Our robotics group wants a small crawling robot with linkage legs, to study how a lizard gets along and to let students try their own gaits. The point of the study is how much one motor can do, so one motor has to do both the walking and the steering. We'd build about ten a year, and the first ones should be in students' hands this term.

It works indoors on short-pile carpet, driven from a laptop over Bluetooth, with no tether. I'd like 100 mm/s in a straight line, and it must steer both ways. With everything it carries, loose leads included, keep it under 500 g and inside 280 x 180 mm at full stretch. It has to pass under our camera bar, which hangs 90 mm off the floor. We have a drawer of three-cell 11.1 V lithium packs, 68 x 35 x 20 mm, with a power lead and a balance lead at one end. Please use those, and let students change them without tools. People will lean on it and poke it: allow for a hand pressing on the lid with 100 N and a thumb on the power switch with 30 N. Fingers will also get near the legs, so it mustn't injure one that gets caught.

A small precision metal shop makes the parts. There will be no tooling made specially for us, and one technician puts each robot together on a bench with hand tools.

## Design

**What one motor has to push**

I start from the heaviest robot allowed. At 500 g, with a drag of 0.6 of its weight on carpet (my assumption), it needs 0.5 x 9.81 x 0.6 = 2.9 N of push. The motor can't lift feet as well as swing them, so the feet must grip by themselves: slide forward, bite backward. A cross link that turns about its middle, with a one-way claw under each end, does that. One end is pushed back and holds, while the other slides ahead.

I need two such links, front and rear, coupled so that one motor moves both. Two parallel bars are the simple choice, since the link centres then stay a fixed distance apart. But both gripping feet are then on one side, 50 mm off the centre line with a 100 mm link. The drag makes a couple of 2.9 x 50 = 145 N mm, which asks about 1.5 N sideways of each of two claws 100 mm apart, with little more than 1 N of weight on each. It would slew. Crossed bars join diagonal feet, as in a lizard's trot, and the line between the gripping feet passes under the middle of the body. I take crossed bars and accept that the link centres now move apart.

The links are 100 mm between pivots and the bars 141.4 mm, so the four pivots form a square at rest. A swing from -30 to +30 degrees moves the robot 50 x (0.5 + 0.5) = 50 mm. For 100 mm/s that stroke may take 0.5 s. To steer, the controller shifts the swing off centre, as far as 60 degrees.

**How far the linkage may swing**

Near 90 degrees all four pivots fall into line and the linkage could flip into a parallelogram. At 70 degrees the bars lie at 6 and 146 degrees to the front link, and their levers add up to 50 x (sin 6 + sin 146) = 33.2 mm. A servo stall of 3.8 N m then puts 3.8 / 0.0332 = 114 N on each bar. The 4 x 8 x 3 ball bearings in the corners bear 140 N. At 87 degrees the lever is 5 mm and the force over 700 N, so the controller stops at 70.

Someone will still fold it further by hand with the power off. Each bar therefore has two bends that pass round the other bar's pivot posts, and thin leaf springs on the links push the bars back out of the dead point.

**The slide between the links**

From 0 to 70 degrees the distance between link centres grows from 100 to 137 mm. The rear link turns on a slider that runs on two miniature ball guides, 22 mm apart. With fixed rails, the body would always reach 146 mm behind the servo axis. I fix the carriages to the body at 100 mm and let the 70 mm rails move, so the chassis ends at 113 mm.

The rear pivot passes between the carriages, under the bridge that holds them. There is no height there for two spaced ball bearings, so a stainless sleeve turns in a PTFE-lined bush 6 mm long. The sleeve is 0.4 mm longer than the bush, so its screw clamps the sleeve and leaves the bush free.

**Servo**

Even the heaviest robot asks only 2.9 N x 50 mm = 0.15 N m. A small hobby servo could give that, but it wouldn't report its angle or obey a torque limit, and fingers are near. I choose a smart servo, XM430 pattern: 0.76 N m lasting, 3.8 N m stall and 252 deg/s at 11.1 V. Its stored current limit of 0.22 A holds it to about 0.4 N m, or 0.4 / 0.05 = 8 N of push. It is far stronger than the walk needs, and I pay for that in mass.

It runs in current-based position mode, which ignores the servo's own angle limits. The controller has to clamp every goal to 70 degrees, and cut the servo's supply 5 degrees past that or after 0.5 s at the current limit.

**Feet**

The claws are 0.5 mm hard stainless blades. Their points stand 0.5 mm below four ball casters, so the weight presses the points into the carpet and the casters only stop the robot from sinking or tipping. Slots let a worn claw down by 0.6 mm.

**Body**

The servo faces down into the front link, the pack lies across the middle, and the controller sits over the carriages. Everything electrical is on the body, so no lead crosses a joint. Leads run between the chassis and a light guard 5 mm below it, clear of the linkage.

The pack lies on 1.5 mm rubber under a 4 mm foam pad squeezed to 2.5 mm. One end of its cage has no posts, so the pack slides in there with the lid on. A keyed plug, a 4 A fuse and a rocker switch feed the controller. Its servo rail can be switched off separately. The packs have no protection of their own, so the controller cuts the servo at 10.5 V, and the pack is unplugged after each run. If someone forgets, the controller drains it further, and a pack run flat can catch fire on the charger; a cut-off behind the fuse must watch each cell through the balance lead and disconnect everything before the weakest falls to 3.0 V.

**Making ten a year**

Without special tooling, flat parts win. Thirteen designs are 6061 sheet, laser-cut at 1.5, 2.5 or 3 mm, with bearing seats reamed. I mill only what needs height: the two bows of the cross links, the servo brackets and the slider plate. Plastic bows would be cheap in labour, but a pivot nut at 0.7 N m pulls about 1.2 kN onto some 9 mm² under a spacer, or 130 MPa, which would crush them. Sleeves, spacers and washers are turned from 303 stainless. Guides, bearings, casters, standoffs and electronics are bought.

**Assembly and service**

The bridge goes on the chassis, then the slide with its rear pivot. The slide is run from end to end before the carriage screws are tightened. Servo and brackets follow, then the guard, which carries its ten screws as fixed studs and goes on as one piece. Side plates, board and radio come next. The linkage is built on the bench and offered up from below, the caster arms go under it, and the same six screws hold both. The lid closes the body. Claws can be reached from the sides and casters from underneath.

**Check against the brief**

- One motor for walking and steering: one motor, met. That it steers both ways, and how tightly, is to be tested.
- 100 mm/s: to be tested. The ceiling is 50 mm in 60 / 252 = 0.24 s, about 210 mm/s without slip or load.
- Carpet: grip to be tested. On a hard floor the robot stands on its points and grips little.
- Size: met as drawn, against 280 x 180 mm and 90 mm high. It is about 245 mm long at 70 degrees, about 155 mm wide with the balance lead hanging out, and 75 mm high over the radio's lead. That free lead can snag, so the cut-off's socket has to hold its plug close to the body. The clutch I ask for below has to fit into the 15 mm left under your camera bar.
- Mass: met by estimate, 390 g; even at 430 g it would pass, with 70 g left for the clutch, skids, claw shields and cut-off, which are still to be weighed.
- Your packs, changed without tools: met, once each pack's power lead ends in the matching keyed plug. Bluetooth: met with a bought module.
- Pack left switched on: missed. The cut-off still needs a place, its leads and a socket that takes the balance plug by hand, and it must stay off while that plug is out.
- Hand on the lid, 100 N: missed when the robot stands on its feet. With the hand near the middle of the lid, the chassis ribs see about 140 MPa in bending and twist, which 6061-T6 takes where they are whole. At the front posts a 2.4 mm hole takes half of the 4.8 mm rib, and the stress may double to about the yield point, 276 MPa: the ribs need wider eyes there, or a sum that counts the help of the clamped posts. Near the lid's ends they see more, still to be tested. But the servo's output bearing allows 20 N along its axis and each caster 10 N. It mustn't be leant on unless the body is supported. The chassis needs a fixed skid under each end of the pack, just off the carpet and reaching forward to the lid's front edge: a hand there, 18 mm ahead of a short skid 64 mm behind the servo axis, would still put 100 x 18 / 64 = 28 N on the bearing. How small the gap must be, what a hand at the lid's back edge puts on the rear casters, and whether the skids drag or trap a finger against the bars, has to be tested.
- Thumb on the switch, 30 N: the switch plate holds, at about 20 MPa. Standing free, some 25 N of it reaches the servo bearing, so that is missed too. Hold the body while switching. The switch has to move back beside the pack's end with the posts, above a skid that reaches out under it, with longer leads and room left for a finger to push the pack out.
- Caught finger: missed, since a student's program can lift the stored limit. A bar closes on a standoff with about 50 N at the current limit, and with more nearer a pivot; whether that injures has to be tested. The claws' bare points can pierce skin with 8 N behind them, so they need a shield that leaves only the bite free. Without the stored limit both forces would be nearly ten times as great, so the controller must read the mode and limit back before it gives torque. Students write their own gaits, so a slip clutch between horn and front link must also cap the torque at 0.4 N m and re-engage in one position only, at some cost in height. Its build, and how steadily it keeps to that torque, have to be worked out. The model below doesn't have this or the other changes I ask for yet, and each of them holds up its release.
- Ten a year, no special tooling, hand assembly: met, though about 155 small screws, nuts and standoffs make it slow bench work.
- First ones with students this term: open. The clutch, the skids, the claw shields, the ribs at the front posts, the moved switch and the cut-off have to be worked out and tested first, and I have no dates for them yet.

design.py (build123d, millimetres) builds the pieces and their assembly, and ends with product, the parts list, where each made piece names the folder of its shop programs. Its other words: bodies: what moves as one, the first standing still; joins: how the copies of a body hold; joints: a tree, each at 0 in the pose drawn; holds_by: the pair that keeps a setting, or hand, or load; loops: pins that close a linkage; rolls: how it runs on the floor; cables: drawn only; order: each copy with the way it comes from, and how far; show: about six seconds of the product at work; along: threaded on before the wire is fixed; bends: pressed aside as the other moves; digs: goes into the ground; yearly: how many are made in a year; spec: the ratings, loads, sizes and flows of such a product; drives: what moves each axis. Part 1 of 2:

FILE: design.py
"""Lizard-inspired crawling robot: one servo works a crossed four-bar linkage with a one-way claw under each corner.

The origin lies on the floor under the servo's axis; the robot crawls toward -y.
"""
import math
from itertools import accumulate

from build123d import *


# ---- Linkage
LINK = 100  # cross link, pivot to pivot
BAR = LINK * math.sqrt(2)  # at rest the four pivots form a square
POSE = 25
# The robot walks at 30 degrees either way and turns at 60. At the limit the bars still have a lever of 33: a stall puts 114 N on bearings
# that bear 140, and the linkage is 6 mm of bar length away from the flat fold at 90, where it could flip into a parallelogram.
SWING = 70  # limit either way; the controller clamps every goal to it
GAIT = (POSE, -30, 30, -30, 30, -60, 60, POSE)
BAR_W, BAR_EYE = 6.5, 12.4
BEND_AT = BAR - LINK  # the other bar's pivot post passes here
BEND_R, BEND_BLEND, BEND_ANGLE = 7.3, 17.7, 45  # crest and blend radii of the centre line

# ---- Sheet and holes
THICK, MEDIUM, THIN = 3, 2.5, 1.5
M2, M2_PITCH, M2_CORE, M2_CLEAR, M2_WIDE = 2, 0.4, 1.6, 2.2, 2.4
M25, M25_PITCH, M25_CLEAR = 2.5, 0.45, 2.7
M3, M3_PITCH, M3_CLEAR = 3, 0.5, 3.2
LEAD_IN, EDGE_BREAK = 0.3, 0.15  # chamfers at seats and on turned edges
EAR = 4.5  # width of an ear round an M2 screw

# ---- Heights above the floor
Z_ARM = 6
Z_BOW = Z_ARM + THICK
Z_BOW_TOP = Z_BOW + THICK
Z_LOWER, Z_UPPER = 14, 19  # undersides of the bars
FRONT_POST, REAR_POST, POST, SHORT_POST = 15, 14, 10, 5  # standoffs
Z_HORN_PLATE = Z_BOW_TOP + FRONT_POST
Z_TOP_PLATE = Z_BOW_TOP + REAR_POST
Z_HORN = Z_HORN_PLATE + THICK
Z_SERVO = Z_HORN + 2
Z_SLIDER = 31
Z_RAIL = Z_SLIDER + THICK
Z_FLOOR = Z_RAIL + 6  # top of chassis and carriages
Z_CHASSIS = Z_FLOOR - MEDIUM
GUARD_GAP, CAGE_GAP = 5, 4  # round spacers
Z_GUARD = Z_CHASSIS - GUARD_GAP - THIN
Z_SHELF = Z_FLOOR + POST  # side plates and board
Z_COVER = Z_SHELF + CAGE_GAP + POST
BOARD_T, BOARD_R = 1.6, 1.5
Z_PARTS = Z_SHELF + BOARD_T
Z_DECK = Z_PARTS + POST

# ---- Corner pivots: flanged ball bearing MF84ZZ on a shoulder screw
BORE, BEARING_D, BEARING_W, FLANGE_D, FLANGE_T, INNER_RING = 4, 8, 3, 9.2, 0.6, 5.4
SEAT = BEARING_D - 0.01  # light press fit
NOSE_D, NOSE_L = 5.2, 0.5  # spacers and washers touch the inner ring only
SPACER_D, SPACER_BORE, WASHER_D = 6, 4.1, 7
WASHER_T = 1.7  # holds the longest shoulder (+0.25 / 0) off the floor of its seat, so the nut clamps the inner ring
SHORT_SPACER, LONG_SPACER = (z + FLANGE_T - Z_BOW_TOP for z in (Z_LOWER, Z_UPPER))
SHORT_PIN, LONG_PIN, PIN_THREAD, PIN_HEAD = 9, 14, 4, (7, 2)  # shoulders and thread; the head is diameter, height
PIN_SEAT = 2.3  # depth of a shoulder's seat in the bow; below it the hole narrows, so the nut bears on its whole face

# ---- Rear pivot: a sleeve, clamped to the top plate, turns in a flanged PTFE-lined bush 5 x 7 x 6 (housing H7)
# The bars pull 15 below the bush. A stall against a blocked rear link tilts it with 1.2 N m: 95 MPa at its ends, where it bears 250.
BUSH_BORE, BUSH_D, BUSH_L, BUSH_FLANGE, BUSH_WALL, BUSH_JOINT = 5, 7, 6, 10, 1, 0.15  # the length includes the flange
JOURNAL, SPIGOT_L, COLLAR_D = BUSH_BORE - 0.03, 2.5, 8
COLLAR_T = Z_SLIDER - BUSH_WALL - Z_TOP_PLATE - THICK
END_PLAY = 0.4  # the sleeve is so much longer than the bush, 0.1 at the least: the nut's pull goes through the sleeve alone
REAR_BOLT, BUTTON_M3, KEEPER, WASHER_M3 = 14, (5.7, 1.65), (8, 0.5), (7, 0.5)  # length; diameter and height of its head, and of the washers under head and nut

# ---- Small hardware
CAP_M2, WASHER_M2, CAP_M25, WASHER_M25, BUTTON_M2 = (3.8, 2), (4.4, 0.3), (4.5, 2.5), (5.6, 0.5), (3.5, 1.3)  # diameter, height
NUT_M2, THIN_NUT_M2, NUT_M3, NUT_M5 = (4, 1.6), (4, 1), (5.5, 2.4), (8, 2.5)  # across flats, height
ROUND_D, SHIM_SPACER = 4, CAGE_GAP - MEDIUM  # round spacers on M2
HEX, STUD, SOCKET = 4, 7, 5  # M2 standoffs: across flats

# ---- Leg unit; its bow bulges toward -y
POST_X, POST_Y, POST_MID = 25, -6.8, -15  # however a hexagon is turned, its corners stay 0.5 off the leaf
LEG_POSTS = [(-POST_X, POST_Y), (0, POST_MID), (POST_X, POST_Y)]
BOW_OUT, BOW_IN, BOW_EDGE = -18, -11.5, -10  # outer and inner arc at the middle; straight edge under the holders
BOW_WAIST, BOW_HEEL, PIVOT_BOSS = (22, -5.8), (LINK / 2, 2.2), 3.5  # two points of the inner edge; radius round a pivot
SEAT_X, SEAT_DROP = (29, 43.5), 2  # thicker stretch that takes the holder's screws
LUG_T, LUG_FROM, LUG_TO, Z_LUG = 3, 3.2, 13.2, 3.5
CLAW_T, CLAW_SCREWS, Z_CLAW_SCREW, CLAW_THROAT, CLAW_HEEL = 0.5, (5.25, 11), 6, 3, 2.5  # screws: ahead of the point; the others: heights
CLAW_BITE = 0.5  # the points stand so far below the caster balls: the weight presses them in, and the casters only keep it from sinking or tipping
CLAW_SET = 0.6  # upright slots under the washers let a worn claw down so far
HOLDER_X, HOLDER_W, HOLDER_PITCH, HOLDER_WINDOW = 36.5, 15, 10, 9
Z_HOLDER = Z_BOW - SEAT_DROP
HOLDER_EDGE, HOLDER_TAP = 2.5, 6.5  # screws from the edge; thread depth in the bow
LEAF_L, LEAF_H, LEAF_T = 40, 5, 0.4
CASTER_Y, CASTER_STEM, CASTER_HEX, CASTER_BALL, CASTER_SHOW = 30, 5, 8, 4.8, 1.5  # the last: how far the ball stands out
ARM_W, ARM_BOSS, ARM_WING, ARM_SLOT = 7.5, 9.2, 6.5, 3.2
ARM_SLOTS = [(-24, -19.5), (-10, 24)]
CRESCENT_TIP = 2.5
HORN_D, HORN_CIRCLE, HORN_SCREWS, HORN_HOLE, HORN_RING = 20.5, 16, 8, 11, 17.4
HORN_WAIST, HORN_WINDOW = ((17, -6.6), (9, 0)), ((2.5, -15), (10, -13.9), (19, -10.6), (12, -8.5), (6, -3))  # points on the arcs of one half
TOP_HUB, TOP_WAIST, TOP_WINDOW = 8, ((15, -6.9), (3.4, 0)), ((2.3, -13.2), (9, -12.3), (16, -10.2), (8, -8.4), (2.3, -3.6))

# ---- Slide: two miniature ball guides of size 6 (rail 5 x 4, holes at 15)
RAIL_X, RAIL_L, RAIL_W, RAIL_H, RAIL_PITCH, RAIL_END = 11, 70, 5, 4, 15, 5
RAIL_HOLES = [RAIL_PITCH * (0.5 - k) for k in range(5)]
RAIL_HOLE, RAIL_SINK = 2.4, (3.5, 1)
CARRIAGE, CARRIAGE_STEEL = (12, 17.4, 4.5), 9.7  # width, length, height; length between the end caps
CARRIAGE_PITCH, CARRIAGE_TAP, CARRIAGE_DRILL = 8, 1.5, 1.8  # two holes M2 x 1.5 deep, above the ball returns
RETURN_D, RETURN_AT = 1.4, (4.5, 2.8)  # the tubes in which the balls run back
SLIDER_ARM, SLIDER_BLENDS = 6, (10, 2.5)
RAIL_LAND, RAIL_LEDGE = 2 * RAIL_X - RAIL_W, 1  # width and height of the land whose two edges set the rails parallel
HUB_D, HUB_H = 9, BUSH_L - BUSH_WALL  # holds the bush, and passes between the carriages
SLIDER_HOLES = [(s * RAIL_X, y) for s in (-1, 1) for y in RAIL_HOLES[:2]]

# ---- Servo: Dynamixel XM430 pattern, side holes M2.5 on 24 x 12
SERVO_W, SERVO_L, SERVO_H, SERVO_NOSE = 28.5, 46.5, 34, 11.25
SERVO_SIDE_Y, SERVO_SIDE_Z, SERVO_TAP = (4, 28), (11, 23), 3.5
SERVO_CORNERS = [(x, y) for x in (-11, 11) for y in (-8, 32)]
SERVO_SEAMS, SERVO_PORT, SERVO_LAMP = (8, 25), (11.5, 13.3, 23.5), (7.5, 2, 3)  # heights of the case's joints; place of a socket; size of the lamp
BRACKET_T, BRACKET_H, BRACKET_BOSS, BRACKET_STEP, BRACKET_TAIL, FIN_T = 5, 5, 6, 33, 3, 3
PRONG_Y, TAIL_Y, FIN_Y = (10, 22), 38, 16  # along the bracket: two posts, last screw, fin

# ---- Body
SIDE_X = (SERVO_W + BRACKET_T) / 2
CAGE_Y, CAGE_LONG, CAGE_X, CAGE_END = 64, 20.25, 38, 10  # battery's middle; its side posts and end posts from there
FRONT_Y, BACK_Y = CAGE_Y - CAGE_LONG, CAGE_Y + CAGE_LONG
BOARD_Y, BOARD, BOARD_HOLE = LINK, (66, 25), (31, 10.5)  # OpenRB-150
FORK_X, FORK_Y, FORK_KNEE = 20, (BOARD_Y - 5.5, BOARD_Y + 5.5), 90
RIB, CROSSBAR, WING_ROOT, OUTRIGGER_HOLE = 4.8, (36, 41), 3.5, 3
GUARD_RIB, GUARD_ROOT, GUARD_EYE = 3, 4.5, 4
BRIDGE_W = 8
COVER_SIDE, COVER_END = (18.5, 18), (35.5, 9)  # corners of one quarter
BATTERY, BATTERY_X, BATTERY_R, BATTERY_TAPER, SLEEVE_T = (68, 35, 20), -1, 2.5, 4, 0.5
BATTERY_WINDOW, TAPE_THREADS, TAPE_PITCH = (24, 14), 15, 1.5  # the oval that the sleeve leaves open at each end; the binding tape behind it
PAD, PAD_T, LINER_T, LINER_W, LINER_L = (70, 16), 4, 1.5, 4.4, 32  # foam over the battery and rubber under it
Z_BATTERY = Z_FLOOR + LINER_T  # 0.5 above the two thin nuts at the cage's open end, whose screws end flush in them
SWITCH_AT, SWITCH_CUT, SWITCH_RIM, SWITCH_DEPTH, SWITCH_TABS, SWITCH_TILT = (-32, 15.8), (19.2, 13), (21, 15, 2), 11, (0, -7), 10
SWITCH_EASE = 0.2  # in a panel over 1.5 thick the cut-out is so much longer, for the snap wedges to spring out
SWITCH_PLATE, SWITCH_NOTCH = (-43, -23, 1.5, 30), (3.8, 6)  # outer edge, slant, front, back; depth, width
INLET_X, INLET, INLET_TOP, INLET_PITCH, PLUG_PLATE_X = 22, (5.2, 7.8, 10), (6, 8.6, 8.5), 4, 28
RADIO_X, RADIO, RADIO_LIFT, RIVET_GRID, RIVET_D, DECK_RIB = 8.6, (30, 18.5, 7.5), 2, (24, 12), 4, 3.3
RIVET_BARB = 0.35
RADIO_RIBS, RADIO_CATCHES = 20, 13  # spacing along the case of the lid's ribs and of its catches
Z_RADIO = Z_DECK + THIN + RADIO_LIFT
FUSE, FUSE_AT, FUSE_SLEW, FUSE_LEAN = (3.2, 9), (33.5, 22, 35), 55, 76  # diameter, length; it hangs in the red lead just under the inlet
SHRINK, SHRINK_AT, SHRINK_SLEW, SHRINK_LEAN = (3.2, 2, 8), (-28, 36, 40), 130, 148  # diameter, bore, length: a shrink sleeve on the black lead beside the switch
BALANCE_AT, BALANCE_SLEW, BALANCE_LEAN = (88, 53, 50), -32, -55  # where the free plug hangs

# ---- Connectors and parts on the controller, from its middle
HEADER_X, HEADER_Y, HEADER_PINS, HEADER_PITCH = -9.7, 10.16, 14, 2.54
BUS_X, BUS_Y, SPARE_Y, BUS_PITCH = 14.3, 6.3, 2.3, 2.5  # JST EH: two lying, two upright
SERIAL_X, SERIAL_PITCH = -15, 2  # JST PH
TERMINAL_X, TERMINAL_PITCH, TERMINAL_ENTRY, TERMINAL_H, TERMINAL_SCREW = -29.3, 3.5, 3.2, 8.4, (2.6, 1.7, 2.4)  # the screw: diameter and depth of its head's seat, length
USB_X, USB_LEGS, USB_LEG_Y = 29.4, ((-3.1, 1.7), (1.1, 1.4)), 4.3  # legs: place, slot length
LEAD_HOLES, CHIP_AT, JUMPER_AT, BUTTON_AT = [(-24, -3.5), (-24, 3.5)], (-2.5, 0), (-19.7, 2.5), (25, 8.5)
SMALL_PARTS = [(-30, -6.5), (-30, 6.5), (-19.7, -4.5), (-19.7, -6), (21.8, -10.8), (25.3, -10.8), (22, -6.5), (22, -3), (21.5, 6), (25.5, -7)]  # lamps, resistors, capacitors
GRIP = 0.04  # a plug's ribs in its socket
KEY, INLET_KEY, KEY_PLAY = (0.8, 0.45), (1.2, 0.8), 0.1  # width and height of the keys on one side of a signal plug and of the battery's plug
CONTACT_D, CONTACT_L = 0.6, 3.2  # a socket's pins

UP = (Align.CENTER, Align.CENTER, Align.MIN)
DOWN = (Align.CENTER, Align.CENTER, Align.MAX)
SIDES = (-1, 1)
INNER_POSTS = [(s * SIDE_X, y) for y in (FRONT_Y, BACK_Y) for s in SIDES]
END_POSTS = [(s * CAGE_X, CAGE_Y + t * CAGE_END) for s in SIDES for t in SIDES]  # the last two, on the lead side, carry no column
BOARD_HOLES = [(s * BOARD_HOLE[0], t * BOARD_HOLE[1]) for t in SIDES for s in SIDES]
BOARD_POSTS = [(x, BOARD_Y + y) for x, y in BOARD_HOLES]
COLUMNS = INNER_POSTS + END_POSTS[:2]
OPEN_POSTS = END_POSTS[2:]
GUARD_STUDS = COLUMNS + BOARD_POSTS[:2]
GUARD_POSTS = GUARD_STUDS + OPEN_POSTS
PRONG_HOLES = [(s * SIDE_X, y) for s in SIDES for y in PRONG_Y]
TAIL_HOLES = [(s * SIDE_X, TAIL_Y) for s in SIDES]
FORK_HOLES = [(s * FORK_X, y) for s in SIDES for y in FORK_Y]
CARRIAGE_HOLES = [(s * RAIL_X + t * CARRIAGE_PITCH / 2, BOARD_Y) for s in SIDES for t in SIDES]
RIVETS = [(RADIO_X + s * RIVET_GRID[0] / 2, t * RIVET_GRID[1] / 2) for s in SIDES for t in SIDES]


def span(angle):
    """From the servo's axis to the rear link's middle."""
    return math.sqrt(BAR**2 - (LINK * math.cos(math.radians(angle))) ** 2)


def heading(angle):
    """Direction of the upper bar on the body; the lower bar is its mirror image."""
    return math.degrees(math.acos(LINK * math.cos(math.radians(angle)) / BAR))


def row(count, pitch):
    return [(k - (count - 1) / 2) * pitch for k in range(count)]


def strut(a, b, width):
    """Adds a rib with round ends to the open sketch."""
    middle = (Vector(a) + Vector(b)) / 2
    with Locations(middle):
        SlotCenterToCenter(math.dist(a, b), width, rotation=math.degrees(math.atan2(b[1] - a[1], b[0] - a[0])))


def inside_corners(sketch):
    """The corners at which a flat outline turns into its metal."""
    face, found = sketch.face(), []
    for corner in face.vertices():
        at = Vector(corner)
        ways = [way * (edge % end) for edge in face.edges() for end, way in ((0, 1), (1, -1)) if (edge @ end - at).length < 1e-4]
        between = ways[0] + ways[1]
        if between.length > 0.2 and not face.is_inside(at + between.normalized() * 0.05):
            found.append(corner)
    return found


def holes(places, d):
    """Takes round holes out of the open sketch."""
    with Locations(*places):
        Circle(d / 2, mode=Mode.SUBTRACT)


def rims(part, d):
    """The round edges of that diameter."""
    return part.edges().filter_by(GeomType.CIRCLE).filter_by(lambda edge: abs(edge.radius - d / 2) < 1e-3)


# ======== Linkage


def make_bar():
    with BuildPart() as bar:
        with BuildSketch() as plan:
            half = (BEND_R + BEND_BLEND) * math.sin(math.radians(BEND_ANGLE))
            with BuildLine():
                for offset in (-BAR_W / 2, BAR_W / 2):
                    at = Vector(0, offset)
                    for x, side in ((BEND_AT, -1), (BAR - BEND_AT, 1)):
                        edge = Line(at, (x - half, offset))
                        for radius, turn in ((BEND_BLEND - side * offset, 1), (BEND_R + side * offset, -2), (BEND_BLEND - side * offset, 1)):
                            edge = JernArc(edge @ 1, edge % 1, radius, side * turn * BEND_ANGLE)
                        at = edge @ 1
                    Line(at, (BAR, offset))
                for x in (0, BAR):
                    Line((x, -BAR_W / 2), (x, BAR_W / 2))
            make_face()
            with Locations((0, 0), (BAR, 0)):
                Circle(BAR_EYE / 2)
            fillet(inside_corners(plan), 3)
            holes([(0, 0), (BAR, 0)], SEAT)
        extrude(amount=THICK)
        chamfer(rims(bar, SEAT), LEAD_IN)
    return bar.part


def bow(forward):
    """The cross link's bow. forward: the way along y that its claw lugs point."""
    end, lug_in = LINK / 2, LINK / 2 - LUG_T
    with BuildPart() as link:
        with BuildSketch(Plane.XY.offset(Z_BOW)) as plan:
            with BuildLine():
                inner = ThreePointArc((-BOW_WAIST[0], BOW_WAIST[1]), (0, BOW_IN), BOW_WAIST)
                ThreePointArc((-SEAT_X[0], BOW_EDGE), (0, BOW_OUT), (SEAT_X[0], BOW_EDGE))
                shoulder = (end, BOW_EDGE) if forward < 0 else (HOLDER_X + HOLDER_W / 2, BOW_EDGE)
                heel = TangentArc(BOW_WAIST, BOW_HEEL, tangent=inner % 1)
                edge = Polyline((SEAT_X[0], BOW_EDGE), shoulder, (end + (forward > 0) * PIVOT_BOSS / 2, -PIVOT_BOSS / 2), BOW_HEEL)
                mirror([heel, edge], about=Plane.YZ)
            make_face()
            with Locations((-end, 0), (end, 0)):
                Circle(PIVOT_BOSS)
            with Locations(*[(s * (end - (LUG_T - CLAW_T) / 2), forward * LUG_TO / 2) for s in SIDES]):  # overhangs the lug: a ledge for the claw's back
                Rectangle(LUG_T + CLAW_T, LUG_TO)
            fillet([v for v in inside_corners(plan) if abs(v.X) > SEAT_X[1]], 1.6)
            outline = plan.sketch
        extrude(amount=THICK)
        with BuildSketch(Plane.XY.offset(Z_BOW)):  # thicker behind the leaf holders
            with Locations(*[(s * sum(SEAT_X) / 2, 0) for s in SIDES]):
                Rectangle(SEAT_X[1] - SEAT_X[0], 2 * -BOW_OUT)
            add(outline.moved(Pos(0, 0, -Z_BOW)), mode=Mode.INTERSECT)
        extrude(amount=-SEAT_DROP)
        with Locations(*[(s * (end - LUG_T / 2), forward * (LUG_FROM + LUG_TO) / 2, Z_BOW) for s in SIDES]):  # claw lugs
            Box(LUG_T, LUG_TO - LUG_FROM, Z_BOW - Z_LUG, align=DOWN)
        with Locations(*[(x, y, Z_BOW) for x, y in LEG_POSTS]):
            Cylinder(M2_CLEAR / 2, THICK, align=UP, mode=Mode.SUBTRACT)
        with Locations(*[(s * end, 0, Z_BOW_TOP) for s in SIDES]):
            CounterBoreHole(M3_CLEAR / 2, BORE / 2, PIN_SEAT, THICK)
        chamfer(rims(link, BORE).group_by(Axis.Z)[-1], LEAD_IN)
        with Locations(*[Location((x, BOW_EDGE, Z_HOLDER + HOLDER_EDGE), (-90, 0, 0)) for x in holder_screws()]):
            Cylinder(M2 / 2, HOLDER_TAP, align=UP, mode=Mode.SUBTRACT)
            Cylinder(M2_CORE / 2, BOW_HEEL[1] - BOW_EDGE, align=UP, mode=Mode.SUBTRACT)
        with Locations(*[Location((s * lug_in, forward * y, Z_CLAW_SCREW), (0, s * 90, 0)) for s in SIDES for y in CLAW_SCREWS]):
            Cylinder(M2 / 2, LUG_T, align=UP, mode=Mode.SUBTRACT)  # tapped, for no socket fits under the bow
    return link.part


def holder_screws():
    return [s * HOLDER_X + t * HOLDER_PITCH / 2 for s in SIDES for t in SIDES]


def make_front_bow():
    return bow(-1)


def make_rear_bow():
    return bow(1)


def make_caster_arm():
    with BuildPart() as arm:
        with BuildSketch() as plan:
            with BuildLine(mode=Mode.PRIVATE):
                wing = ThreePointArc(*LEG_POSTS)
            SlotArc(wing, ARM_WING)
            Rectangle(ARM_W, 2 * CASTER_Y)
            with Locations((0, -CASTER_Y), (0, CASTER_Y)):
                Circle(ARM_BOSS / 2)
            fillet(inside_corners(plan), 2.5)
            for a, b in ARM_SLOTS:
                with Locations((0, (a + b) / 2)):
                    SlotOverall(b - a, ARM_SLOT, rotation=90, mode=Mode.SUBTRACT)
            holes([(0, -CASTER_Y), (0, CASTER_Y)], CASTER_STEM + 0.2)
            holes(LEG_POSTS, M2_CLEAR)
        extrude(amount=THICK)
    return arm.part


def crescent(waist, window):
    """Adds the outline that both top plates share to the open sketch: an arc over the three posts, swept in to the hub."""
    post = Vector(POST_X, POST_Y)
    with BuildLine(mode=Mode.PRIVATE):
        middle = ThreePointArc((-POST_X, POST_Y), (0, BOW_OUT + CRESCENT_TIP), post)
    along = middle % 1 * CRESCENT_TIP
    outward = along.rotate(Axis.Z, -90)
    tip = post + outward
    with BuildLine() as rim:
        ThreePointArc((-tip.X, tip.Y), (0, BOW_OUT), tip)
        half = [ThreePointArc(tip, post + along, post - outward), ThreePointArc(post - outward, *waist)]
        mirror(half, about=Plane.YZ)
        Line(waist[1], (-waist[1][0], waist[1][1]))
    make_face(rim.edges())
    for s in SIDES:
        a, b, c, d, e = [(s * x, y) for x, y in window]
        with BuildLine() as opening:
            ThreePointArc(a, b, c)
            ThreePointArc(c, d, e)
            Polyline(*dict.fromkeys([e, (a[0], e[1]), a]))
        make_face(opening.edges(), mode=Mode.SUBTRACT)


def make_horn_plate():
    with BuildPart() as plate:
        with BuildSketch() as plan:
            crescent(HORN_WAIST, HORN_WINDOW)
            Circle(HORN_RING / 2)
            with PolarLocations(HORN_CIRCLE / 2, HORN_SCREWS):
                Circle((HORN_D - HORN_CIRCLE) / 2)
            fillet(inside_corners(plan), 0.8)
            Circle(HORN_HOLE / 2, mode=Mode.SUBTRACT)
            holes(PolarLocations(HORN_CIRCLE / 2, HORN_SCREWS).locations, M2_CLEAR)
            holes(LEG_POSTS, M2_CLEAR)
        extrude(amount=THICK)
    return plate.part


def make_rear_top_plate():
    with BuildPart() as plate:
        with BuildSketch() as plan:
            crescent(TOP_WAIST, TOP_WINDOW)
            Circle(TOP_HUB / 2)
            fillet(inside_corners(plan), 1)
            holes(LEG_POSTS, M2_CLEAR)
        extrude(amount=THICK)
        with Locations((0, 0, THICK)):  # takes the pivot sleeve's spigot, with no lead-in on the nut's side
            CounterSinkHole(BUSH_BORE / 2, BUSH_BORE / 2 + LEAD_IN, counter_sink_angle=90)
    return plate.part


def leaf_holder(bar_z):
    """A frame on the bow's edge that holds a leaf at the height of one bar."""
    height = bar_z + LEAF_H - Z_HOLDER
    window = height - 4 * HOLDER_EDGE + 1
    with BuildPart() as holder:
        with BuildSketch():
            with Locations((0, height / 2)):
                RectangleRounded(HOLDER_W, height, 0.8)
                RectangleRounded(HOLDER_WINDOW, window, 1.2, mode=Mode.SUBTRACT)
                with GridLocations(HOLDER_PITCH, height - 2 * HOLDER_EDGE, 2, 2):
                    Circle(M2_CLEAR / 2, mode=Mode.SUBTRACT)
        extrude(amount=MEDIUM)
    return holder.part


def make_tall_leaf_holder():
    return leaf_holder(Z_UPPER)


def make_short_leaf_holder():
    return leaf_holder(Z_LOWER)


def make_leaf_spring():
    """Free within the servo's limits. When the linkage is folded further, the bar's bend meets its tip at 85 degrees;
    flat, it bends the tip 1 mm, and 1.8 N push it back out of the dead point."""
    with BuildPart() as leaf:
        with BuildSketch():
            with Locations(((HOLDER_W - LEAF_L) / 2, 0)):
                RectangleRounded(LEAF_L, LEAF_H, 0.5)
            holes([(s * HOLDER_PITCH / 2, 0) for s in SIDES], M2_CLEAR)
        extrude(amount=LEAF_T)
    return leaf.part


def make_claw():
    """The point trails under the pivot: it skates forward on its slope and bites when pushed back. Its back lies against the bow's ledge."""
    with BuildPart() as claw:
        with BuildSketch() as blade:
            Polygon((0, -CLAW_BITE), (-LUG_FROM, CLAW_THROAT), (-LUG_FROM, Z_BOW), (-LUG_TO, Z_BOW), (-LUG_TO, CLAW_HEEL), align=None)
            fillet(blade.vertices().group_by(Axis.X)[0].sort_by(Axis.Y)[0], 1.5)
            fillet(inside_corners(blade), 1)
            with Locations(*[(-y, Z_CLAW_SCREW + CLAW_SET / 2) for y in CLAW_SCREWS]):
                SlotCenterToCenter(CLAW_SET, M2_CLEAR, rotation=90, mode=Mode.SUBTRACT)
        extrude(amount=CLAW_T)
    return claw.part


def sleeve(d, bore, length, nose=False):
    with BuildPart() as ring:
        Cylinder(d / 2, length - nose * NOSE_L, align=UP)
        chamfer(ring.edges().filter_by(GeomType.CIRCLE), EDGE_BREAK)
        if nose:
            Cylinder(NOSE_D / 2, length, align=UP)
        Cylinder(bore / 2, length, align=UP, mode=Mode.SUBTRACT)
    return ring.part


def make_long_pivot_spacer():
    return sleeve(SPACER_D, SPACER_BORE, LONG_SPACER, nose=True)


def make_short_pivot_spacer():
    return sleeve(SPACER_D, SPACER_BORE, SHORT_SPACER, nose=True)


def make_pivot_washer():
    return sleeve(WASHER_D, SPACER_BORE, WASHER_T, nose=True)


def make_pivot_sleeve():
    """The rear link's journal. Its collar stands on the top plate, at z = 0, and carries the bush's flange."""
    with BuildPart() as journal:
        with Locations((0, 0, -SPIGOT_L)):
            Cylinder(JOURNAL / 2, SPIGOT_L + COLLAR_T + BUSH_L + END_PLAY, align=UP)
        chamfer(rims(journal, JOURNAL), LEAD_IN)
        Cylinder(COLLAR_D / 2, COLLAR_T, align=UP)
        chamfer(rims(journal, COLLAR_D), EDGE_BREAK)
        Hole(M3_CLEAR / 2)
    return journal.part


def make_slider_plate():
    """The rails lie on its arms and against the edges of its land; its hub holds the rear link's bush."""
    with BuildPart() as plate:
        with BuildSketch() as plan:
            for x, y in SLIDER_HOLES[:2]:
                strut((x, y), (-x, -y), SLIDER_ARM)
            fillet([v for v in inside_corners(plan) if abs(v.X) < 1], SLIDER_BLENDS[0])
            fillet(inside_corners(plan), SLIDER_BLENDS[1])
            holes(SLIDER_HOLES, M2)
        extrude(amount=THICK)
        with BuildSketch(Plane.XY.offset(THICK)):
            add(plan.sketch)
            Rectangle(RAIL_LAND, RAIL_L, mode=Mode.INTERSECT)
        extrude(amount=RAIL_LEDGE)
        Cylinder(HUB_D / 2, HUB_H, align=UP)
        Cylinder(BUSH_D / 2, HUB_H, align=UP, mode=Mode.SUBTRACT)
        chamfer(rims(plate, BUSH_D).sort_by(Axis.Z)[0], BUSH_WALL)  # leads the bush in, and clears the bend of its flange
    return plate.part


# ======== Body


def make_chassis():
    corner_x, (front, back) = BOARD_HOLE[0], (BOARD_Y - BOARD_HOLE[1], BOARD_Y + BOARD_HOLE[1])
    with BuildPart() as chassis:
        with BuildSketch() as plan:
            strut((SIDE_X, PRONG_Y[0]), (SIDE_X, BACK_Y), RIB)
            for t in SIDES:  # wing under the battery
                strut((SIDE_X, CAGE_Y + t * WING_ROOT), (CAGE_X, CAGE_Y + t * CAGE_END), RIB)
            strut(*OPEN_POSTS, RIB)
            with Locations((CAGE_X, CAGE_Y)):
                Circle(OUTRIGGER_HOLE)
            fork = [(SIDE_X, BACK_Y), (FORK_X, FORK_KNEE), (FORK_X, FORK_Y[1]), (corner_x, back)]  # clears the carriages, carries the board
            for a, b in zip(fork, fork[1:]):
                strut(a, b, RIB)
            gusset = [(SIDE_X, BACK_Y), (corner_x, front), (FORK_X, FORK_Y[0])]
            Polygon(*gusset, align=None)
            for a in gusset[::2]:
                strut(a, gusset[1], RIB)
            mirror(about=Plane.YZ)
            with Locations((0, sum(CROSSBAR) / 2)):  # the rails turn back 1.5 short of it
                Rectangle(2 * SIDE_X, CROSSBAR[1] - CROSSBAR[0])
            fillet([v for v in inside_corners(plan) if abs(v.X) > SIDE_X or v.Y > CAGE_Y], 1)
            holes([(s * CAGE_X, CAGE_Y) for s in SIDES], OUTRIGGER_HOLE)
            holes(PRONG_HOLES + TAIL_HOLES + FORK_HOLES + BOARD_POSTS[2:], M2_CLEAR)
            holes(GUARD_POSTS, M2_WIDE)  # the guard's ten screws enter all at once
        extrude(amount=MEDIUM)
    return chassis.part


def make_guard():
    """A light truss under the rails; the leads run between it and the chassis."""
    with BuildPart() as guard:
        with BuildSketch() as plan:
            with Locations((0, CAGE_Y)):
                Rectangle(2 * SIDE_X + GUARD_RIB, 2 * CAGE_LONG + GUARD_RIB)
                Rectangle(2 * SIDE_X - GUARD_RIB, 2 * CAGE_LONG - GUARD_RIB, mode=Mode.SUBTRACT)
            for s in SIDES:
                for t in SIDES:
                    for root in (CAGE_LONG, GUARD_ROOT):
                        strut((s * SIDE_X, CAGE_Y + t * root), (s * CAGE_X, CAGE_Y + t * CAGE_END), GUARD_RIB)
                strut((s * SIDE_X, BACK_Y), (s * BOARD_HOLE[0], BOARD_Y - BOARD_HOLE[1]), GUARD_RIB)
            with Locations(*GUARD_POSTS):
                Circle(EAR / 2)
            fillet([v for v in inside_corners(plan) if abs(v.Y - BACK_Y) < 1 and abs(v.X) > SIDE_X + EAR / 2], 1.3)
            fillet([v for v in inside_corners(plan) if min(math.dist((v.X, v.Y), p) for p in GUARD_POSTS) > EAR / 2 + 0.1], 0.8)
            holes(GUARD_POSTS, M2_CLEAR)
            holes([(x - math.copysign(GUARD_EYE, x), y) for x, y in END_POSTS] + [(s * (SIDE_X + GUARD_EYE), BACK_Y) for s in SIDES], 1.6)
        extrude(amount=THIN)
    return guard.part


def make_carriage_bridge():
    with BuildPart() as bridge:
        with BuildSketch() as plan:
            with Locations((0, BOARD_Y)):
                Rectangle(2 * FORK_X, BRIDGE_W)
            strut(*FORK_HOLES[:2], RIB)
            strut(*FORK_HOLES[2:], RIB)
            fillet(inside_corners(plan), 1)
            holes(FORK_HOLES + CARRIAGE_HOLES, M2_CLEAR)
        extrude(amount=MEDIUM)
    return bridge.part


def make_servo_bracket():
    """Lies along x, upright along y; its fin keeps the power inlet in its notch."""
    screw_z = Z_SERVO + SERVO_SIDE_Z[0] - Z_FLOOR
    with BuildPart() as bracket:
        with BuildSketch() as side:
            with Locations((SERVO_SIDE_Y[0], 0)):
                Rectangle(BRACKET_STEP - SERVO_SIDE_Y[0], BRACKET_H, align=(Align.MIN, Align.MIN))
                Rectangle(TAIL_Y + EAR / 2 - SERVO_SIDE_Y[0], BRACKET_TAIL, align=(Align.MIN, Align.MIN))
            with Locations(*[(y, screw_z) for y in SERVO_SIDE_Y]):
                Circle(BRACKET_BOSS / 2)
            with Locations((FIN_Y, 0)):
                Rectangle(FIN_T, POST + MEDIUM, align=(Align.CENTER, Align.MIN))
            fillet(inside_corners(side), 1.5)
            holes([(y, screw_z) for y in SERVO_SIDE_Y], M25_CLEAR)
        extrude(amount=BRACKET_T)
        with Locations(*[Location((y, 0, BRACKET_T / 2), (-90, 0, 0)) for y in (*PRONG_Y, TAIL_Y)]):
            Cylinder(M2_CLEAR / 2, BRACKET_BOSS, align=UP, mode=Mode.SUBTRACT)
    return bracket.part


def side_plate(corners, side):
    """Adds a side plate to the open sketch: its own corners (x, y, radius), then the arm to the cage's post."""
    inner, outer, end, tip = side * (SIDE_X - EAR / 2), side * (SIDE_X + EAR / 2), FRONT_Y + EAR / 2, EAR / 2 - 0.25
    corners = [*corners, (outer, corners[-1][1], 1), (outer, end, tip), (inner, end, tip)]
    with BuildLine() as rim:
        FilletPolyline(*[c[:2] for c in corners], radius=[c[2] for c in corners], close=True)
    make_face(rim.edges())
    holes([(side * SIDE_X, y) for y in (*PRONG_Y, FRONT_Y)], M2_CLEAR)


def make_switch_plate():
    out, slant, front, back = SWITCH_PLATE
    with BuildPart() as plate:
        with BuildSketch():
            side_plate([(EAR / 2 - SIDE_X, PRONG_Y[0] - 1, 2), (slant, front, 3), (out, front, 3), (out, back, 3)], -1)
            with Locations((-SIDE_X, FIN_Y)):
                SlotOverall(2 * SWITCH_NOTCH[0], SWITCH_NOTCH[1], mode=Mode.SUBTRACT)
            with Locations(SWITCH_AT):  # standard cut-out of a 21 x 15 rocker switch
                Rectangle(SWITCH_CUT[0] + SWITCH_EASE, SWITCH_CUT[1], rotation=90, mode=Mode.SUBTRACT)
        extrude(amount=MEDIUM)
    return plate.part


def make_plug_plate():
    front, back = PRONG_Y[0] - EAR / 2, PRONG_Y[1] + EAR / 2
    with BuildPart() as plate:
        with BuildSketch():
            side_plate([(SIDE_X - EAR / 2, front, 2), (PLUG_PLATE_X, front, 4), (PLUG_PLATE_X, back, 4)], 1)
            with Locations((INLET_X + INLET[0] / 2 + 0.1, FIN_Y)):
                Rectangle(INLET_X, INLET[1] + 0.2, align=(Align.MAX, Align.CENTER), mode=Mode.SUBTRACT)
        extrude(amount=MEDIUM)
    return plate.part


def make_cover():
    ears = [(x, y - CAGE_Y) for x, y in INNER_POSTS + END_POSTS]
    with BuildPart() as cover:
        with BuildSketch() as plan:
            quarter = [COVER_END, COVER_SIDE]
            half = quarter + [(-x, y) for x, y in reversed(quarter)]
            Polygon(*half, *[(-x, -y) for x, y in half], align=None)
            for x, y in ears:  # each ear runs in to its corner of the lid
                corner = min(quarter, key=lambda c: math.dist(c, (abs(x), abs(y))))
                strut((x, y), (math.copysign(corner[0] - EAR / 2, x), math.copysign(corner[1] - EAR / 2, y)), EAR)
            fillet(inside_corners(plan), 1.5)
            holes(ears, M2_CLEAR)
        extrude(amount=THIN)
    return cover.part


def make_battery_pad():
    """Soft foam under the cover, squeezed from 4 to 2.5 (20 kPa): it grips the battery with 20 N, twenty times its weight.
    Past the battery's lead end it springs back, as a soft stop"""
    with BuildPart() as pad:
        with BuildSketch():
            RectangleRounded(*PAD, 3)
        extrude(amount=PAD_T)
    return pad.part


def make_battery_liner():
    """Rubber on one side rib and wing of the chassis: it grips the battery, and carries it over the nuts at the open end"""
    reach = (PAD[0] / 2 - LINER_W / 2 - SIDE_X) / (CAGE_X - SIDE_X)
    with BuildPart() as liner:
        with BuildSketch() as plan:
            SlotOverall(LINER_L, LINER_W, rotation=90)
            for t in SIDES:
                strut((0, t * WING_ROOT), (reach * (CAGE_X - SIDE_X), t * (WING_ROOT + reach * (CAGE_END - WING_ROOT))), LINER_W)
            fillet(inside_corners(plan), 1)
        extrude(amount=LINER_T)
    return liner.part


def make_radio_deck():
    with BuildPart() as deck:
        with BuildSketch() as plan:
            with Locations((RADIO_X, 0)):
                Rectangle(RIVET_GRID[0] + DECK_RIB, RIVET_GRID[1] + DECK_RIB)
                RectangleRounded(RIVET_GRID[0] - 2 * DECK_RIB, RIVET_GRID[1] - DECK_RIB, 3, mode=Mode.SUBTRACT)
            for rivet, corner in zip(RIVETS, sorted(BOARD_HOLES)):
                strut(rivet, corner, DECK_RIB)
            with Locations(*RIVETS):
                Circle(DECK_RIB)
            with Locations(*BOARD_HOLES):
                Circle(EAR / 2)
            fillet(inside_corners(plan), 1)
            holes(RIVETS, RIVET_D)
            holes(BOARD_HOLES, M2_CLEAR)
        extrude(amount=THIN)
    return deck.part


def make_guard_spacer():
    """It makes its screw fast to the guard, as a stud; tapped through"""
    return sleeve(ROUND_D, M2, GUARD_GAP)


def make_cage_spacer():
    return sleeve(ROUND_D, M2_CLEAR, CAGE_GAP)


def make_arm_spacer():
    return sleeve(ROUND_D, M2_CLEAR, SHIM_SPACER)


# ======== Bought units: outer forms and mounting faces


def make_servo_case():
    middle, port_x, port_y, port_z = SERVO_L / 2 - SERVO_NOSE, *SERVO_PORT
    with BuildPart() as case:
        with BuildSketch() as plan:
            with Locations((0, middle)):
                Rectangle(SERVO_W, SERVO_L)
            chamfer(plan.vertices(), 2)
        extrude(amount=SERVO_H)
        chamfer(case.faces().filter_by(Axis.Z).edges(), 0.3)
        for z in SERVO_SEAMS:  # front, middle and back shells
            with BuildSketch(Plane.XY.offset(z)):
                offset(plan.sketch, 1, kind=Kind.INTERSECTION)
                offset(plan.sketch, -0.2, kind=Kind.INTERSECTION, mode=Mode.SUBTRACT)
            extrude(amount=0.25, mode=Mode.SUBTRACT)
        with BuildSketch(Plane.XY.offset(SERVO_H)):  # cable trough
            with Locations((0, port_y - 1)):
                Rectangle(SERVO_W, 8)
            Circle(9.2, mode=Mode.SUBTRACT)
        extrude(amount=-4.5, mode=Mode.SUBTRACT)
        with Locations(*[(s * port_x, port_y, port_z) for s in SIDES]):  # wells of the sockets
            Box(3.8, 10, SERVO_H, align=UP, mode=Mode.SUBTRACT)
        with Locations(*[(s * SERVO_W / 2, port_y, SERVO_SEAMS[1]) for s in SIDES]):  # catches of the cable cover
            Box(0.6, 6.7, 2.4, align=UP, mode=Mode.SUBTRACT)
        with Locations(*[(s * (port_x + 1), port_y, SERVO_H) for s in SIDES]):  # the trough widens over the wells
            Box(5.8, 10, 4.5, align=DOWN, mode=Mode.SUBTRACT)
        with BuildSketch(Plane.XY.offset(SERVO_H)):  # idler cap
            for outer, inner in ((9.2, 8.9), (6.8, 6.6)):
                Circle(outer)
                Circle(inner, mode=Mode.SUBTRACT)
        extrude(amount=-0.4, mode=Mode.SUBTRACT)
        with Locations((0, 0, SERVO_H)):
            CounterBoreHole(2, 4, 0.8, 2.5)
        with Locations((5, 12.5, SERVO_H - 4.5)):
            CounterBoreHole(0.6, 1.8, 0.3, 1.5)
        with Locations((0, -SERVO_NOSE + SERVO_LAMP[1] / 2, SERVO_H)):
            Box(*SERVO_LAMP, align=DOWN, mode=Mode.SUBTRACT)
        with Locations(*[(x, y, SERVO_H) for x, y in SERVO_CORNERS]):
            CounterBoreHole(M25 / 2, 2.3, 1.6, 12)
        with Locations(*[(x, y) for x, y in SERVO_CORNERS + [(-11, 8), (11, 8)]]):
            Cylinder(1.05, 3, align=UP, mode=Mode.SUBTRACT)
        with BuildSketch():  # rings round the corner holes of the horn's face
            with Locations(*SERVO_CORNERS):
                Circle(2.2)
                Circle(1.7, mode=Mode.SUBTRACT)
        extrude(amount=0.3, mode=Mode.SUBTRACT)
        Cylinder(HORN_D / 2 + 0.3, 0.8, align=UP, mode=Mode.SUBTRACT)
        Cylinder(4.05, 5, align=UP, mode=Mode.SUBTRACT)
        with Locations(*[Location((s * SERVO_W / 2, y, z), (0, s * 90, 0)) for s in SIDES for y in SERVO_SIDE_Y for z in SERVO_SIDE_Z]):
            Cylinder(M25 / 2, SERVO_TAP, align=DOWN, mode=Mode.SUBTRACT)
        with Locations(*[Location((s * 8, -SERVO_NOSE, SERVO_SIDE_Z[0]), (90, 0, 0)) for s in SIDES]):
            Cylinder(1.25, SERVO_TAP, align=DOWN, mode=Mode.SUBTRACT)
    return case.part


def make_servo_horn():
    with BuildPart() as horn:
        Cylinder(HORN_D / 2, 2.4, align=UP)
        Cylinder(4, 6.95, align=UP)
        Cylinder(4, 2, align=DOWN)
        Cylinder(2.2, 4, align=DOWN)
        with PolarLocations(HORN_CIRCLE / 2, HORN_SCREWS):
            Cylinder(M2 / 2, 2.4, align=UP, mode=Mode.SUBTRACT)
    return horn.part


def make_servo_lamp():
    with BuildPart() as lamp:
        Box(*SERVO_LAMP, align=DOWN)
    return lamp.part


def make_servo_case_screw():
    with BuildPart() as screw:
        Cylinder(2.1, 1.5, align=UP)
        fillet(screw.edges().sort_by(Axis.Z)[-1], 0.6)
        Cylinder(M25 / 2, 9, align=DOWN)
        with Locations((0, 0, 1.5)):
            for turn in (0, 90):
                Box(2.4, 0.6, 1, rotation=(0, 0, turn), align=DOWN, mode=Mode.SUBTRACT)
    return screw.part


def shroud(length, width, height, poles, pitch, tails=False):
    """A connector's socket, open toward +z, with its pins along x and a keyway beside each in the wall toward -y."""
    with BuildPart() as socket:
        Box(length, width, height, align=UP)
        with Locations((0, 0, 1.5)):
            Box(length - 1.2, width - 1, height, align=UP, mode=Mode.SUBTRACT)
        with Locations(*[(x, 0, 1.5) for x in row(poles, pitch)]):
            with Locations((0, -width / 2)):
                Box(KEY[0] + 2 * KEY_PLAY, width / 2, height, align=UP, mode=Mode.SUBTRACT)
            Cylinder(CONTACT_D / 2, CONTACT_L, align=UP)
            if tails:
                Cylinder(CONTACT_D / 2, 1.5 + CONTACT_L, align=DOWN)
    return socket.part


def plug(length, width, height, poles, pitch, keys=None, key=KEY):
    """A crimp housing; its wires leave toward +z. Its keys stand on the side toward -y: turned round, they land on the socket's rim."""
    with BuildPart() as housing:
        Box(length + GRIP, width + GRIP, height, align=UP)
        with Locations(*[(x, -width / 2) for x in keys or row(poles, pitch)]):
            Box(key[0], 2 * key[1], height, align=UP)
        with Locations((0, 0, height)):
            Box(length + 0.8, width + 0.4, 1, align=DOWN)
        with Locations(*[(x, 0) for x in row(poles, pitch)]):
            Cylinder(CONTACT_D / 2 + KEY_PLAY, CONTACT_L + 0.3, align=UP, mode=Mode.SUBTRACT)
            with Locations((0, 0, height)):
                Box(0.65 * pitch, 0.65 * pitch, 0.4, align=DOWN, mode=Mode.SUBTRACT)
    return housing.part


def make_controller_board():
    with BuildPart() as board:
        with BuildSketch():
            RectangleRounded(*BOARD, BOARD_R)
            holes(BOARD_HOLES, M2_CLEAR)
            holes(LEAD_HOLES, 3)
            holes([(HEADER_X + x, s * HEADER_Y) for x in row(HEADER_PINS, HEADER_PITCH) for s in SIDES], 1)
            holes([(BUS_X + x, s * BUS_Y) for x in row(3, BUS_PITCH) for s in SIDES], 0.95)
            holes([(SERIAL_X, y) for y in row(4, SERIAL_PITCH)], 0.75)
            holes([(TERMINAL_X, y) for y in row(2, TERMINAL_PITCH)], 1.2)
            for x, length in USB_LEGS:
                with Locations(*[(USB_X + x, s * USB_LEG_Y) for s in SIDES]):
                    SlotOverall(length, 0.6, mode=Mode.SUBTRACT)
        extrude(amount=BOARD_T)
        with Locations(*[(x, y, BOARD_T) for x, y in SMALL_PARTS]):
            Box(1.6, 0.8, 0.6, align=UP)
    return board.part


def make_controller_chip():
    with BuildPart() as chip:
        Box(7, 7, 1, align=UP)
        chamfer(chip.faces().sort_by(Axis.Z)[-1].edges(), 0.2)
    return chip.part


def make_power_jumper():
    """Three pins, two of them under the cap that chooses the terminal block as the supply."""
    with BuildPart() as jumper:
        Box(2.5, 3 * HEADER_PITCH, 2.5, align=UP)
        with Locations((0, HEADER_PITCH / 2)):
            Box(2.4, 2 * HEADER_PITCH, 8.5, align=UP)
        with Locations((0, -HEADER_PITCH)):
            Cylinder(CONTACT_D / 2, 8.5, align=UP)
    return jumper.part


def make_reset_button():
    with BuildPart() as button:
        Box(4, 3, 1.5, align=UP)
        Cylinder(0.9, 2.2, align=UP)
    return button.part


def make_servo_socket():
    return shroud(10, 3.8, 5.5, 3, BUS_PITCH)


def make_bus_plug():
    return plug(8.8, 2.8, 5.5, 3, BUS_PITCH)


def make_bus_socket():
    """Lies on the board, open toward +y."""
    with BuildPart() as socket:
        with Locations(Location((0, 1.2, 1.9), (-90, 0, 0))):
            add(make_servo_socket())
        with Locations(*[(x, 0, 2.2) for x in row(3, BUS_PITCH)]):
            Cylinder(0.3, 5.4, align=DOWN)
            with Locations((0, 0.5, 0)):
                Box(0.7, 1.8, 0.6, align=DOWN)
    return socket.part


def make_serial_socket():
    return shroud(9.9, 4.5, 6, 4, SERIAL_PITCH, tails=True)


def make_serial_plug():
    return plug(8.7, 3.5, 6, 4, SERIAL_PITCH)


def make_pin_socket():
    with BuildPart() as strip:
        Box(HEADER_PINS * HEADER_PITCH, 2.5, 8.5, align=UP)
        with Locations(*[(x, 0) for x in row(HEADER_PINS, HEADER_PITCH)]):
            Cylinder(CONTACT_D / 2, 9, align=DOWN)  # stacking pins
            with Locations((0, 0, 8.5)):
                Box(1.1, 1.1, 6.5, align=DOWN, mode=Mode.SUBTRACT)
    return strip.part


def make_terminal_block():
    """The wires enter from -x."""
    with BuildPart() as block:
        with BuildSketch(Plane.XZ):
            Polygon((-3.7, 0), (2.8, 0), (2.8, TERMINAL_H), (-2.4, TERMINAL_H), (-3.7, 5), align=None)
        extrude(amount=TERMINAL_PITCH + 0.3, both=True)
        with Locations(*[(0, y) for y in row(2, TERMINAL_PITCH)]):
            Cylinder(0.45, 3.5, align=DOWN)
            with Locations((0, 0, TERMINAL_H)):
                CounterBoreHole(M2 / 2, TERMINAL_SCREW[0] / 2, TERMINAL_SCREW[1], TERMINAL_H - TERMINAL_ENTRY)
            with Locations((-3, 0, TERMINAL_ENTRY)):
                Box(4, 2.6, 3, mode=Mode.SUBTRACT)
    return block.part


def make_terminal_screw():
    with BuildPart() as screw:
        Cylinder(TERMINAL_SCREW[0] / 2 - 0.05, 1.2, align=UP)
        Cylinder(M2 / 2, TERMINAL_SCREW[2], align=DOWN)
        with Locations((0, 0, 1.2)):
            Box(0.5, TERMINAL_SCREW[0], 0.6, align=DOWN, mode=Mode.SUBTRACT)
    return screw.part


def make_usb_socket():
    """USB type C, open toward +x."""
    with BuildPart() as socket:
        with BuildSketch(Plane.YZ):
            with Locations((0, 1.6)):
                RectangleRounded(8.9, 3.2, 1.2)
        extrude(amount=3.7, both=True)
        with BuildSketch(Plane.YZ.offset(3.7)):
            with Locations((0, 1.6)):
                RectangleRounded(8.3, 2.6, 1)
                Rectangle(6.7, 0.7, mode=Mode.SUBTRACT)
        extrude(amount=-6.2, mode=Mode.SUBTRACT)
        with Locations(*[(x, s * USB_LEG_Y, 1.2) for x, length in USB_LEGS for s in SIDES]):
            Box(0.9, 0.25, 2.2, align=DOWN)
    return socket.part

def make_power_inlet():
    with BuildPart() as inlet:
        Box(*INLET_TOP, align=UP)
        Box(*INLET, align=DOWN)
        with Locations((INLET_TOP[0] / 2, 0, 1)):  # rib over the keyway
            Box(1.4, 2.5, INLET_TOP[2] - 1, align=UP)
        with Locations((0, 0, 2.5)):
            Box(INLET_TOP[0] - 1.4, INLET_TOP[1] - 1.4, INLET_TOP[2], align=UP, mode=Mode.SUBTRACT)
            with Locations((INLET_TOP[0] / 2 - 0.7, 0)):  # keyway
                Box(2 * (INLET_KEY[1] + KEY_PLAY), INLET_KEY[0] + 2 * KEY_PLAY, INLET_TOP[2], align=UP, mode=Mode.SUBTRACT)
            with Locations(*[(0, y) for y in row(2, INLET_PITCH)]):
                Cylinder(CONTACT_D / 2, CONTACT_L, align=UP)
        with BuildSketch(Plane.YZ):  # latches behind the panel
            side = INLET[1] / 2
            Polygon((side, -MEDIUM - 0.1), (side, -MEDIUM - 4), (side + 0.55, -MEDIUM - 0.1), align=None)
            mirror(about=Plane.YZ)
        extrude(amount=1.2, both=True)
    return inlet.part


def make_battery_plug():
    return plug(INLET_TOP[1] - 1.4, INLET_TOP[0] - 1.4, 9, 2, INLET_PITCH, [0], INLET_KEY)


def make_fuse():
    """A wire-ended fuse, soldered into the lead and covered by its shrink sleeve."""
    with BuildPart() as fuse:
        Cylinder(FUSE[0] / 2, FUSE[1])
        chamfer(fuse.edges().filter_by(GeomType.CIRCLE), 0.5)
    return fuse.part


def make_shrink_sleeve():
    with BuildPart() as tube:
        Cylinder(SHRINK[0] / 2, SHRINK[2])
        chamfer(tube.edges().filter_by(GeomType.CIRCLE), 0.4)
        Hole(SHRINK[1] / 2)
    return tube.part


def make_balance_plug():
    """JST XH; its wires leave toward +z from the origin."""
    with BuildPart() as housing:
        Box(10.8, 4, 7.5, align=DOWN)
        Box(12.4, 4.6, 0.9, align=DOWN)
        with Locations(*[(s * 3.7, -2.3, 0) for s in SIDES]):
            Box(1, 0.8, 5, align=DOWN)
        with Locations(*[(x, 0, -7.5) for x in row(4, BUS_PITCH)]):
            Box(1.2, 1.2, 4, align=UP, mode=Mode.SUBTRACT)
    return housing.part


def pack(inset):
    """The battery's form, so far under its skin; it narrows at the end where the leads leave."""
    length, width, height = (size - 2 * inset for size in BATTERY)
    with BuildPart() as form:
        with BuildSketch(Plane.XY.offset(inset)) as plan:
            Rectangle(length, width)
            chamfer(plan.vertices().group_by(Axis.X)[-1], BATTERY_TAPER - 0.6 * inset)
            fillet(plan.vertices(), BATTERY_R + 1 - inset)
        extrude(amount=height)
        fillet(form.faces().filter_by(Axis.Z).edges(), BATTERY_R - inset)
    return form.part


def make_battery_cells():
    length, width, height = BATTERY
    with BuildPart() as cells:
        add(pack(SLEEVE_T))
        with Locations(*[(s * (length / 2 - SLEEVE_T), y, height / 2) for s in SIDES for y in row(TAPE_THREADS, TAPE_PITCH)]):  # threads of the binding tape
            Box(0.8, TAPE_PITCH / 2, BATTERY_WINDOW[1], mode=Mode.SUBTRACT)
    return cells.part


def make_battery_sleeve():
    length, width, height = BATTERY
    with BuildPart() as skin:
        add(pack(0))
        add(pack(SLEEVE_T), mode=Mode.SUBTRACT)
        with BuildSketch(Plane.YZ):  # the shrunk sleeve leaves both ends open
            with Locations((0, height / 2)):
                Ellipse(BATTERY_WINDOW[0] / 2, BATTERY_WINDOW[1] / 2)
        extrude(amount=length, both=True, mode=Mode.SUBTRACT)
    return skin.part


def make_radio_case():
    length, width, height = RADIO
    with BuildPart() as case:
        with BuildSketch():
            RectangleRounded(length, width, 3)
        extrude(amount=height)
        fillet(case.faces().sort_by(Axis.Z)[-1].edges(), 1)
        with BuildSketch(Plane.XY.offset(2.5)):
            RectangleRounded(length - 2, width - 2, 2)
        extrude(amount=height - 3.3, mode=Mode.SUBTRACT)
        with BuildSketch(Plane.XY.offset(3.3)):  # joint of tray and lid
            RectangleRounded(length + 1, width + 1, 3.5)
            RectangleRounded(length - 0.5, width - 0.5, 2.75, mode=Mode.SUBTRACT)
        extrude(amount=0.3, mode=Mode.SUBTRACT)
        with Locations((0, 0, 3.3)), GridLocations(RADIO_RIBS, width - 2, 2, 2):  # ribs of the lid, which hold the board down
            Box(1, 1.4, height - 4, align=UP)
        with Locations((0, 0, 1.2)), GridLocations(RADIO_CATCHES, width, 2, 2):  # windows of the lid's catches
            Box(3.5, 1, 1.2, align=UP, mode=Mode.SUBTRACT)
        with Locations((length / 2, 0, 3.3)):
            Box(4, 7, 3, align=UP, mode=Mode.SUBTRACT)
        with GridLocations(*RIVET_GRID, 2, 2):
            Cylinder(RIVET_D / 2, 2.5, align=UP, mode=Mode.SUBTRACT)
            with Locations((0, 0, THIN)):
                Cylinder(RIVET_D / 2 + RIVET_BARB + 0.1, 1, align=UP, mode=Mode.SUBTRACT)
    return case.part


def make_radio_board():
    with BuildPart() as board:
        with BuildSketch():
            RectangleRounded(RADIO[0] - 2, RADIO[1] - 2, 2)
        extrude(amount=0.8)
        with Locations((-12, -3, 0.8)):  # aerial
            Box(2, 6, 1, align=UP)
    return board.part


def make_radio_shield():
    with BuildPart() as shield:
        Box(15, 14, 2.4, align=UP)
        chamfer(shield.faces().sort_by(Axis.Z)[-1].edges(), 0.3)
    return shield.part


def make_radio_plug():
    with BuildPart() as housing:
        Box(6, 7, 3, align=UP)
        with Locations(*[(2, y, 3) for y in row(4, 1.25)]):  # windows of the contacts
            Box(2, 0.7, 0.4, align=DOWN, mode=Mode.SUBTRACT)
    return housing.part


def make_rivet():
    """A collar between two split, barbed ends."""
    shank, barb = RIVET_D / 2 - 0.05, RIVET_D / 2 + RIVET_BARB
    with BuildPart() as rivet:
        with BuildSketch(Plane.XZ.shift_origin((0, 0, RADIO_LIFT / 2))):
            catch = RADIO_LIFT / 2 + THIN + 0.05
            half = [(2.7, RADIO_LIFT / 2), (shank, RADIO_LIFT / 2), (shank, catch), (barb, catch), (shank - 0.3, catch + 0.9), (0, catch + 0.9)]
            Polygon(*half, *[(r, -z) for r, z in reversed(half)], align=None)
        revolve()
        for z, align in ((RADIO_LIFT / 2 + 0.3, UP), (RADIO_LIFT / 2 - 0.3, DOWN)):
            with Locations((0, 0, z)):
                Box(6, 1.4, 4, align=align, mode=Mode.SUBTRACT)
    return rivet.part


def make_switch_housing():
    cut_l, cut_w = SWITCH_CUT
    with BuildPart() as housing:
        Box(*SWITCH_RIM, align=UP)
        fillet(housing.edges().filter_by(Axis.Z), 1)
        chamfer(housing.faces().sort_by(Axis.Z)[-1].edges(), 0.8)
        Box(cut_l - 0.3, cut_w - 0.3, SWITCH_DEPTH, align=DOWN)
        with Locations(*[(0, s * (cut_w - 0.3) / 2, 0.8 - SWITCH_DEPTH) for s in SIDES]):  # sunk side panels
            Box(12.4, 0.5, 6.2, align=UP, mode=Mode.SUBTRACT)
        with BuildSketch(Plane.XZ):  # snap wedges
            end = cut_l / 2 - 0.2
            Polygon((end, -MEDIUM + 0.5), (end, -8), (end + 0.8, -MEDIUM - 0.8), align=None)
            mirror(about=Plane.YZ)
        extrude(amount=3, both=True)
        with Locations((0, 0, -4.6)):
            Box(cut_l - 2.5, cut_w - 1.7, 10, align=UP, mode=Mode.SUBTRACT)
        with Locations(Location((0, 0, 1), (90, 0, 0))):
            Cylinder(0.65, cut_w - 0.8, mode=Mode.SUBTRACT)
    return housing.part


def make_switch_tab():
    """A 4.8 x 0.8 solder tab, with the eye for its lead."""
    with BuildPart() as tab:
        Box(0.8, 4.8, 7.5, align=DOWN)
        chamfer(tab.faces().sort_by(Axis.Z)[0].edges().filter_by(Axis.X), 0.8)
        with Locations(Location((0, 0, -5.5), (0, 90, 0))):
            Cylinder(0.8, 1, mode=Mode.SUBTRACT)
    return tab.part


def make_switch_rocker():
    r, top = SWITCH_CUT[0] / 2 - 1.4, 1.6
    rise = r * math.tan(math.radians(SWITCH_TILT))
    with BuildPart() as rocker:
        with BuildSketch(Plane.XZ):
            Circle(r)
            with BuildLine():  # dished face
                ThreePointArc((-r, top + rise), (0, top), (r, top + rise))
                Polyline((-r, top + rise), (-r, -2), (r, -2), (r, top + rise))
            make_face(mode=Mode.INTERSECT)
        extrude(amount=SWITCH_CUT[1] / 2 - 1, both=True)
        Cylinder(0.6, SWITCH_CUT[1] - 0.9, rotation=(90, 0, 0))
    return rocker.part


def make_rail():
    middle = RAIL_HOLES[0] + RAIL_END - RAIL_L / 2
    with BuildPart() as rail:
        with Locations((0, middle)):
            Box(RAIL_W, RAIL_L, RAIL_H, align=UP)
        with Locations(*[(s * RAIL_W / 2, middle, 2.8) for s in SIDES]):  # ball tracks
            Box(0.8, RAIL_L, 0.9, mode=Mode.SUBTRACT)
        with Locations(*[(0, y, RAIL_H) for y in RAIL_HOLES]):
            CounterBoreHole(RAIL_HOLE / 2, RAIL_SINK[0] / 2, RAIL_SINK[1])
    return rail.part


def saddle(length, inset=0):
    """A stretch of the carriage, astride the rail."""
    with BuildPart() as block:
        with Locations((0, 0, Z_FLOOR - Z_RAIL - inset)):
            Box(CARRIAGE[0] - 2 * inset, length, CARRIAGE[2] - inset, align=DOWN)
        chamfer(block.edges().filter_by(Axis.Y), 0.3)
        Box(RAIL_W + 0.1, length, RAIL_H + 0.05, align=UP, mode=Mode.SUBTRACT)
        with Locations(*[(s * (RAIL_W / 2 + 0.05), 0, 2.8) for s in SIDES]):  # rows of balls
            Box(0.8, length, 0.8)
    return block.part


def ball_returns():
    return [Location((s * RETURN_AT[0], 0, RETURN_AT[1]), (90, 0, 0)) for s in SIDES]


def make_carriage():
    with BuildPart() as carriage:
        add(saddle(CARRIAGE_STEEL))
        with Locations(*[(s * CARRIAGE_PITCH / 2, 0, Z_FLOOR - Z_RAIL) for s in SIDES]):
            Hole(M2 / 2, CARRIAGE_DRILL)
        with Locations(*ball_returns()):
            Cylinder(RETURN_D / 2, CARRIAGE_STEEL, mode=Mode.SUBTRACT)
    return carriage.part
